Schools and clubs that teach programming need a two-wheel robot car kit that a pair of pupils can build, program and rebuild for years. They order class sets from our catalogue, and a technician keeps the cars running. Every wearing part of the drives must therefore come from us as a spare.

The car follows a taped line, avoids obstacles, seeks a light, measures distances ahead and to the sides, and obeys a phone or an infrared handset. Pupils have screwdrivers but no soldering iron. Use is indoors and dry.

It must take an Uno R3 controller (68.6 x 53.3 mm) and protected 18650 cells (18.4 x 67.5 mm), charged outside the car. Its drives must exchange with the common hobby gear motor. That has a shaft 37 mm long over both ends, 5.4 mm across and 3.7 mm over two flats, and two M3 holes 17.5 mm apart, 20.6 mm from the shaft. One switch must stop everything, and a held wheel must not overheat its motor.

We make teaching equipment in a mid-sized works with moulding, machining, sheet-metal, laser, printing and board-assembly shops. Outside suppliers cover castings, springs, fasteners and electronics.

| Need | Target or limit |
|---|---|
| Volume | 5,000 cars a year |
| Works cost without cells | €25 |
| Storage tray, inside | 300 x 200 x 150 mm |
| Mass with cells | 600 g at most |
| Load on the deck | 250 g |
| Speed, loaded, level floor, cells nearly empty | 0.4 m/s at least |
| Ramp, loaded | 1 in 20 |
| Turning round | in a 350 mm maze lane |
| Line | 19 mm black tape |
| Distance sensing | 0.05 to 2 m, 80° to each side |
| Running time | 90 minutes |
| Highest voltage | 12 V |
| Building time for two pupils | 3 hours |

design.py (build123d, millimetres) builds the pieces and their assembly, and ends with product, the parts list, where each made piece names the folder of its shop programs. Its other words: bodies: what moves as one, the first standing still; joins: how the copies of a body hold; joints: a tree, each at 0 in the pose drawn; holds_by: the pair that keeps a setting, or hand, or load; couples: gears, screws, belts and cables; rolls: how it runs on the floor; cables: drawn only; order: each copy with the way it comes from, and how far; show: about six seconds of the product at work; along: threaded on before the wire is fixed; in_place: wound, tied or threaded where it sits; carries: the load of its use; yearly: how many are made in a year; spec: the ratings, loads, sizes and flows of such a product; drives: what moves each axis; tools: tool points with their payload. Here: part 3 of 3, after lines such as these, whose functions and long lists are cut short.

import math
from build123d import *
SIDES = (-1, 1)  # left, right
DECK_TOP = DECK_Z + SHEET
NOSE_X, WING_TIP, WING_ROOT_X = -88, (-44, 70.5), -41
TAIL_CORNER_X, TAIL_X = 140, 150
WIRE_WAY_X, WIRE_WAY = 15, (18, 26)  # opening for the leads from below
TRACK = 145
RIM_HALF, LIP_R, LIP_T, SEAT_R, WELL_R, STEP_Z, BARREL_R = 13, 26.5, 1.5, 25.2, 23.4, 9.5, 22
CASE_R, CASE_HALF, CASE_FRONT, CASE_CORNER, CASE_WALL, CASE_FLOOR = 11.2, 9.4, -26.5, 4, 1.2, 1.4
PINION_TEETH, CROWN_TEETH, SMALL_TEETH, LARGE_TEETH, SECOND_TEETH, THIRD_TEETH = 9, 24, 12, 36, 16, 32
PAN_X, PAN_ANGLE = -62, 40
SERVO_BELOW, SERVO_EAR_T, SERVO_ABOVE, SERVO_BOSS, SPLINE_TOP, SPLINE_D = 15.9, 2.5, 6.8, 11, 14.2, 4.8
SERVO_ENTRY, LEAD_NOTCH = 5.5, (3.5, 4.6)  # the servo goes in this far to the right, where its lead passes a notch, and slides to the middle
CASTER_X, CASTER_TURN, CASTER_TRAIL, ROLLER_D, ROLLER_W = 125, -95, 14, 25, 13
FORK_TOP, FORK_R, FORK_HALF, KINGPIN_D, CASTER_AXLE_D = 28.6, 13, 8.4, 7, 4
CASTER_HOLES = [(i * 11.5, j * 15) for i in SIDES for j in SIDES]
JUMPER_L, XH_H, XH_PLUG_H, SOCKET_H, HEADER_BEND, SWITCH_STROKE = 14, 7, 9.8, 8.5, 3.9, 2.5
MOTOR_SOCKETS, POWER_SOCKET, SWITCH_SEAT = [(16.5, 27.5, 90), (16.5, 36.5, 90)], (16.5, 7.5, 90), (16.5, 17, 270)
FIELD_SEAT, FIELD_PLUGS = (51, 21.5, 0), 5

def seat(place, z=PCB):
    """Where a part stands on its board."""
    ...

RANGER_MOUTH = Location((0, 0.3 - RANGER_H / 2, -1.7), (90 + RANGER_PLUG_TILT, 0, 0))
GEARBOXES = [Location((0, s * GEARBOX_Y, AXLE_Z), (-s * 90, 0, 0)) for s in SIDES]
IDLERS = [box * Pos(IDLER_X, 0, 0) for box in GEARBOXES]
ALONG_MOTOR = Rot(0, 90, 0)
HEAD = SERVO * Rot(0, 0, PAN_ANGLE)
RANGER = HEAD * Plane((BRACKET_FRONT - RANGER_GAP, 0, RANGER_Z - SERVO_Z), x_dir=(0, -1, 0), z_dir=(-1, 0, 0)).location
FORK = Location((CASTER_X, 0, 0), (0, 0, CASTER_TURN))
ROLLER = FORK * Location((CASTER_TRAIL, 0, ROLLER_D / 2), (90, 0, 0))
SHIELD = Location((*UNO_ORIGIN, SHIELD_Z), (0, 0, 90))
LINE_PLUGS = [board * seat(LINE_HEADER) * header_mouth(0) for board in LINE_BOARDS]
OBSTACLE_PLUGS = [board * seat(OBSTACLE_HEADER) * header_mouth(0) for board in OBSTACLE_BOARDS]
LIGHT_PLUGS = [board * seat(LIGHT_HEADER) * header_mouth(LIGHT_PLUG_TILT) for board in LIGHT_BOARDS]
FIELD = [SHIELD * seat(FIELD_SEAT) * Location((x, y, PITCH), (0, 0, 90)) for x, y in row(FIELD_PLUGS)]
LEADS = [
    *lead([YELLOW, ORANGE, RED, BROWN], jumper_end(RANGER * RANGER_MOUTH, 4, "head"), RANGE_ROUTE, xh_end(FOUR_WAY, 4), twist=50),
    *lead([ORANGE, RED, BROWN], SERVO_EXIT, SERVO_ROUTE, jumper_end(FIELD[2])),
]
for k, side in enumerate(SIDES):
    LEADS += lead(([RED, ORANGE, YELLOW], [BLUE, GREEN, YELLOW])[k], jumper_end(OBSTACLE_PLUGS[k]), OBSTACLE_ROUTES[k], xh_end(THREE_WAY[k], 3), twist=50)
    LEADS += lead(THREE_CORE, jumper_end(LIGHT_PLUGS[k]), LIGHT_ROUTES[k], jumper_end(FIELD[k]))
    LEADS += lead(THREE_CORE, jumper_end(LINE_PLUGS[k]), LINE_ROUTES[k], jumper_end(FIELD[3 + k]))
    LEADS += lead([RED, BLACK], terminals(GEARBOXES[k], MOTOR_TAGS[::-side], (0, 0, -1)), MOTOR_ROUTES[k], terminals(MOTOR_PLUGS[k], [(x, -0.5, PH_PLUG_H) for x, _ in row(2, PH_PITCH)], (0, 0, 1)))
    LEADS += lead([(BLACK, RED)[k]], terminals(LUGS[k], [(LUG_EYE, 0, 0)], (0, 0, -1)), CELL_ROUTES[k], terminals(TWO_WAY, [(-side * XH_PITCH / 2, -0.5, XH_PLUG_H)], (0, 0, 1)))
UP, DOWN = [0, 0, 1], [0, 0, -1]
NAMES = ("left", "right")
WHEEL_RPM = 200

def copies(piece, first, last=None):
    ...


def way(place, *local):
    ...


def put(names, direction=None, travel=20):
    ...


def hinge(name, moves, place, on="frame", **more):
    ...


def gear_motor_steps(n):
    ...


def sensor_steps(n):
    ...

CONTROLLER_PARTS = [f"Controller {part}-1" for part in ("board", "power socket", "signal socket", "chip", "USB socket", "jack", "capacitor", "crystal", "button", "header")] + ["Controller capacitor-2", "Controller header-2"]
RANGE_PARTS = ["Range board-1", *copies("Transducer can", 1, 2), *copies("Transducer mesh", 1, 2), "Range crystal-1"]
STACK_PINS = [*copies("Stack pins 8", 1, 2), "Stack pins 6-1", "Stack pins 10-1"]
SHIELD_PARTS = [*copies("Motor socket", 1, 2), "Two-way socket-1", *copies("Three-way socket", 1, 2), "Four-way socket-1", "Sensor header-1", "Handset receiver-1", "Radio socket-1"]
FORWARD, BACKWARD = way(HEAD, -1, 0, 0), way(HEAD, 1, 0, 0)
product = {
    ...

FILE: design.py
    "joins": [
        *[[f"{a}-{n}", f"{b}-{n}", how] for n in (1, 2) for a, b, how in (
            ("Pinion", "Motor rotor", "press"), ("Idler pin", "Outer shell", "press"), ("Output pin", "Output gear", "press"), ("Output pin", "Shaft end", "press"), ("Rim", "Output gear", "press"),
            ("Motor strap", "Outer shell", "snap"), ("Motor strap", "Inner shell", "snap"),
            ("Reflex sensor", "Line board", "solder"), ("Line trimmer", "Line board", "solder"), ("Angled header", "Line board", "solder"),
            ("Infrared emitter", "Obstacle board", "solder"), ("Infrared receiver", "Obstacle board", "solder"), ("Trimmer", "Obstacle board", "solder"),
            ("Photoresistor", "Light board", "solder"), ("Raised header", "Light board", "solder"))],
        *[[f"Angled header-{2 + n}", f"Obstacle board-{n}", "solder"] for n in (1, 2)],
        *[[copy, "Shield-1", "solder"] for copy in (*STACK_PINS, *SHIELD_PARTS, "Switch body-1")],
        *[[pins, f"Controller {socket} socket-1", "press"] for pins, socket in zip(STACK_PINS, ("power", "signal", "power", "signal"))],
        *[[plug, header, "press"] for plug, header in zip(copies("Jumper plug", 1, 11), copies("Angled header", 1, 4) + copies("Raised header", 1, 2) + ["Sensor header-1"] * FIELD_PLUGS)],
        *[[f"{word}-way plug-{n}", f"{word}-way socket-{n}", "press"] for word, count in (("Two", 1), ("Three", 2), ("Four", 1)) for n in range(1, count + 1)],
        *[[f"Motor plug-{n}", f"Motor socket-{n}", "press"] for n in (1, 2)],
        *[[sleeve, "Range board-1", "press"] for sleeve in copies("Range sleeve", 1, 4)], ["Radio-1", "Radio socket-1", "press"],
        *[[eyelet, "Cell holder-1", "stake"] for eyelet in copies("Eyelet", 1, 2) + copies("Spring eyelet", 1, 2)],
        *[[cell, "Cell holder-1", "snap"] for cell in copies("Cell", 1, 2)],
    ],
    "joints": [
        *[hinge(f"{name} {body}", f"{name} {body}", place) for name, box, idler in zip(NAMES, GEARBOXES, IDLERS) for body, place in (
            ("wheel", box), ("third gear", idler), ("second gear", box), ("crown gear", idler), ("rotor", box * Pos(CASE_FRONT, 0, 0) * ALONG_MOTOR))],
        hinge("head pan", "head", HEAD * Pos(0, 0, SERVO_BOSS), range=[-90 - PAN_ANGLE, 90 - PAN_ANGLE]),
        hinge("caster swivel", "fork", FORK * Pos(0, 0, FORK_TOP)),
        hinge("caster roller", "roller", ROLLER, on="fork"),
        {**hinge("power switch", "button", SHIELD * seat(SWITCH_SEAT)), "type": "slide", "range": [-SWITCH_STROKE, 0], "holds_by": ["Switch body-1", "Switch stem-1"]},
    ],
    "couples": [
        {"follows": f"{name} {follower}", "drive": f"{name} {driver}", "ratio": ratio, "between": [f"{a}-{n}", f"{b}-{n}"]}
        for n, name in enumerate(NAMES, 1) for follower, driver, ratio, a, b in (
            ("third gear", "wheel", -LARGE_TEETH / SMALL_TEETH, "Third gear", "Output gear"),
            ("second gear", "third gear", -THIRD_TEETH / SECOND_TEETH, "Second gear", "Third gear"),
            ("crown gear", "second gear", -LARGE_TEETH / SMALL_TEETH, "Crown gear", "Second gear"),
            ("rotor", "crown gear", -CROWN_TEETH / PINION_TEETH, "Pinion", "Crown gear"))],
    # Peak is the stall torque (for the wheels, on nearly empty cells), rated a third of it, and speed is without load.
    "drives": [
        *[{"joint": f"{name} wheel", "by": [f"Motor can-{n}", f"Motor rotor-{n}"], "rated": 0.026, "peak": 0.078, "speed": 6 * WHEEL_RPM, "brake": False} for n, name in enumerate(NAMES, 1)],
        {"joint": "head pan", "by": ["Servo case-1", "Servo output-1"], "rated": 0.06, "peak": 0.18, "speed": 500, "brake": False},
    ],
    "rolls": {"along": [-1, 0, 0], "wheels": [["left wheel", "Tyre-1"], ["right wheel", "Tyre-2"]]},
    "tools": [{"on": "Deck-1", "at": [WIRE_WAY_X + 15, 0, DECK_TOP], "payload_kg": 0.25}],
    "carries": [{"on": ["Deck-1"], "newtons": 2.5}],
    # Supply rails and circuits
    #   VBAT, 6.4 to 8.4 V, 3 A: two protected 18650 cells in series > holder lead > XH socket > 3 A resettable fuse > two MOSFETs back to back.
    #     They block reversed cells, and the latching switch works their gates: pressed in is on. VBAT feeds the bridge, the 5 V converter and VIN.
    #     With both wheels and the servo stalled it carries 2 x 1.0 + 0.75 + 0.05 = 2.8 A at most.
    #   VIN, 6.1 to 8.1 V, 50 mA: the controller, through a Schottky diode. Its jack and USB socket feed the controller alone:
    #     they reach neither the cells nor the drives, so the switch stops wheels and servo whatever is plugged in.
    #   5 V, 2 A: AP63205 step-down converter. It feeds servo, sensors and radio, 0.9 A at most, at a loss of 0.4 W.
    # Loads and inputs
    #   Left motor: DRV8833 bridge B (D5 speed, D4 direction), red and black lead, PH plug.  Right motor: bridge A (D6, D7), likewise.
    #     Each bridge (1.5 A, short-circuit proof) chops at 1.0 A, which gives 0.12 N m at the wheel; 70 % duty is 5.9 V on full cells.
    #     A resettable fuse in each motor's line holds 0.35 A, and opens on a held wheel.
    #   Pan servo, 0.7 A at stall: D10, its own lead to the sensor header.  Range sensor: D13 trigger, D12 echo, four-wire ribbon soldered to its module.
    #   Line sensors D9, D11 and light sensors A0, A1: three-core leads to the sensor header.  Obstacle sensors A2, A3: three-wire ribbons to XH sockets.
    #   Handset receiver D3 and radio D0, D1: on the shield.  There is no brake, encoder or fan.
    "cables": LEADS,
    "order": [
        put("Deck-1"),
        {"group": "servo", "steps": [put("Servo plate-1"), {"put": ["Servo case-1", "Servo output-1"], "path": [[0, SERVO_ENTRY, 0], [0, 0, 25]]}, put(copies("Servo screw", 1, 2), UP), put(copies("Servo nut", 1, 2), DOWN)]},
        put("@servo", UP, 25), put(copies("Long screw", 1, 4), UP), put(copies("Deck nut", 1, 4), DOWN, 10),
        *sensor_steps(1), *sensor_steps(2), put("Cross strip-1", UP), *gear_motor_steps(1), *gear_motor_steps(2),
        put(copies("Short standoff", 5, 9), UP), put(copies("Deck screw", 11, 15), DOWN),
        {"group": "caster", "steps": [put(["Caster plate-1", "Caster fork-1", "Caster roller-1"]), put(copies("Short standoff", 1, 4), UP), *[{"put": [screw], "path": [[0, 0, -5.5], [2 * x, 0, 0]]} for screw, (x, _) in zip(copies("Short screw", 1, 4), CASTER_HOLES)]]},
        put("@caster", DOWN), put(copies("Deck screw", 5, 8), UP),
        put(CONTROLLER_PARTS, UP), put(copies("Short screw", 7, 9), UP),
        {"group": "shield", "steps": [put("Shield-1"), put(SHIELD_PARTS, UP), put(["Switch body-1", "Switch stem-1"], UP), put(STACK_PINS, DOWN)]},
        put("@shield", UP), put("Radio-1", UP),
        {"group": "holder", "steps": [
            put("Cell holder-1"), put(["Cell link-1", *copies("Solder lug", 1, 2)], UP), put(copies("Contact spring", 1, 2), UP),
            *[{"put": [f"Eyelet-{n}", f"Spring eyelet-{n}"], "path": [[0, -s * 10, 0], [0, 0, 15]]} for n, s in enumerate(SIDES, 1)]]},
        put("@holder", UP), put(copies("Holder screw", 1, 2), UP, 25),
        {"group": "range sensor", "steps": [put(RANGE_PARTS), put(copies("Range sleeve", 1, 4), way(RANGER * RANGER_MOUTH, 0, 0, 1), 6.5)]},
        {"group": "head", "steps": [
            put("Head bracket-1"), put("Servo horn-1", DOWN), put(copies("Foot screw", 1, 2), UP, 10),
            put(copies("Sensor spacer", 1, 2), FORWARD), put("@range sensor", FORWARD), put(copies("Sensor screw", 1, 2), FORWARD), put(copies("Sensor nut", 1, 2), BACKWARD, 10)]},
        put("@head", UP), put("Horn screw-1", UP, 55),
        *[put(plug, way(place, 0, 0, 1), 8) for plug, place in zip(copies("Jumper plug", 1, 11), LINE_PLUGS + OBSTACLE_PLUGS + LIGHT_PLUGS + FIELD)],
        put([*copies("Motor plug", 1, 2), "Two-way plug-1", *copies("Three-way plug", 1, 2), "Four-way plug-1"], UP),
        {"put": ["Cable tie-1"], "in_place": "tied"},
        *[step for n, s in enumerate(SIDES, 1) for step in ({"group": f"wheel {n}", "steps": [put(f"Rim-{n}"), put(f"Tyre-{n}", [0, s, 0], 30)]}, put(f"@wheel {n}", [0, s, 0]))],
        put(copies("Cell", 1, 2), UP, 25),
    ],
    "show": [
        {"move": {"power switch": -1.5}, "seconds": 0.3},
        {"move": {"head pan": -PAN_ANGLE, "caster swivel": -CASTER_TURN}, "seconds": 0.7},
        {"move": {"roll": 150, "caster roller": 690}, "seconds": 1.5},
        {"move": {"head pan": 85 - PAN_ANGLE}, "seconds": 0.7},
        {"move": {"head pan": -85 - PAN_ANGLE}, "seconds": 1.2},
        {"move": {"head pan": -PAN_ANGLE}, "seconds": 0.6},
        {"move": {"roll": 300, "caster roller": 1380}, "seconds": 1.5},
    ],
    "spec": {"grams": 510, "volts": 7.4, "size": [TAIL_X - NOSE_X, TRACK + 2 * RIM_HALF, None]},
}
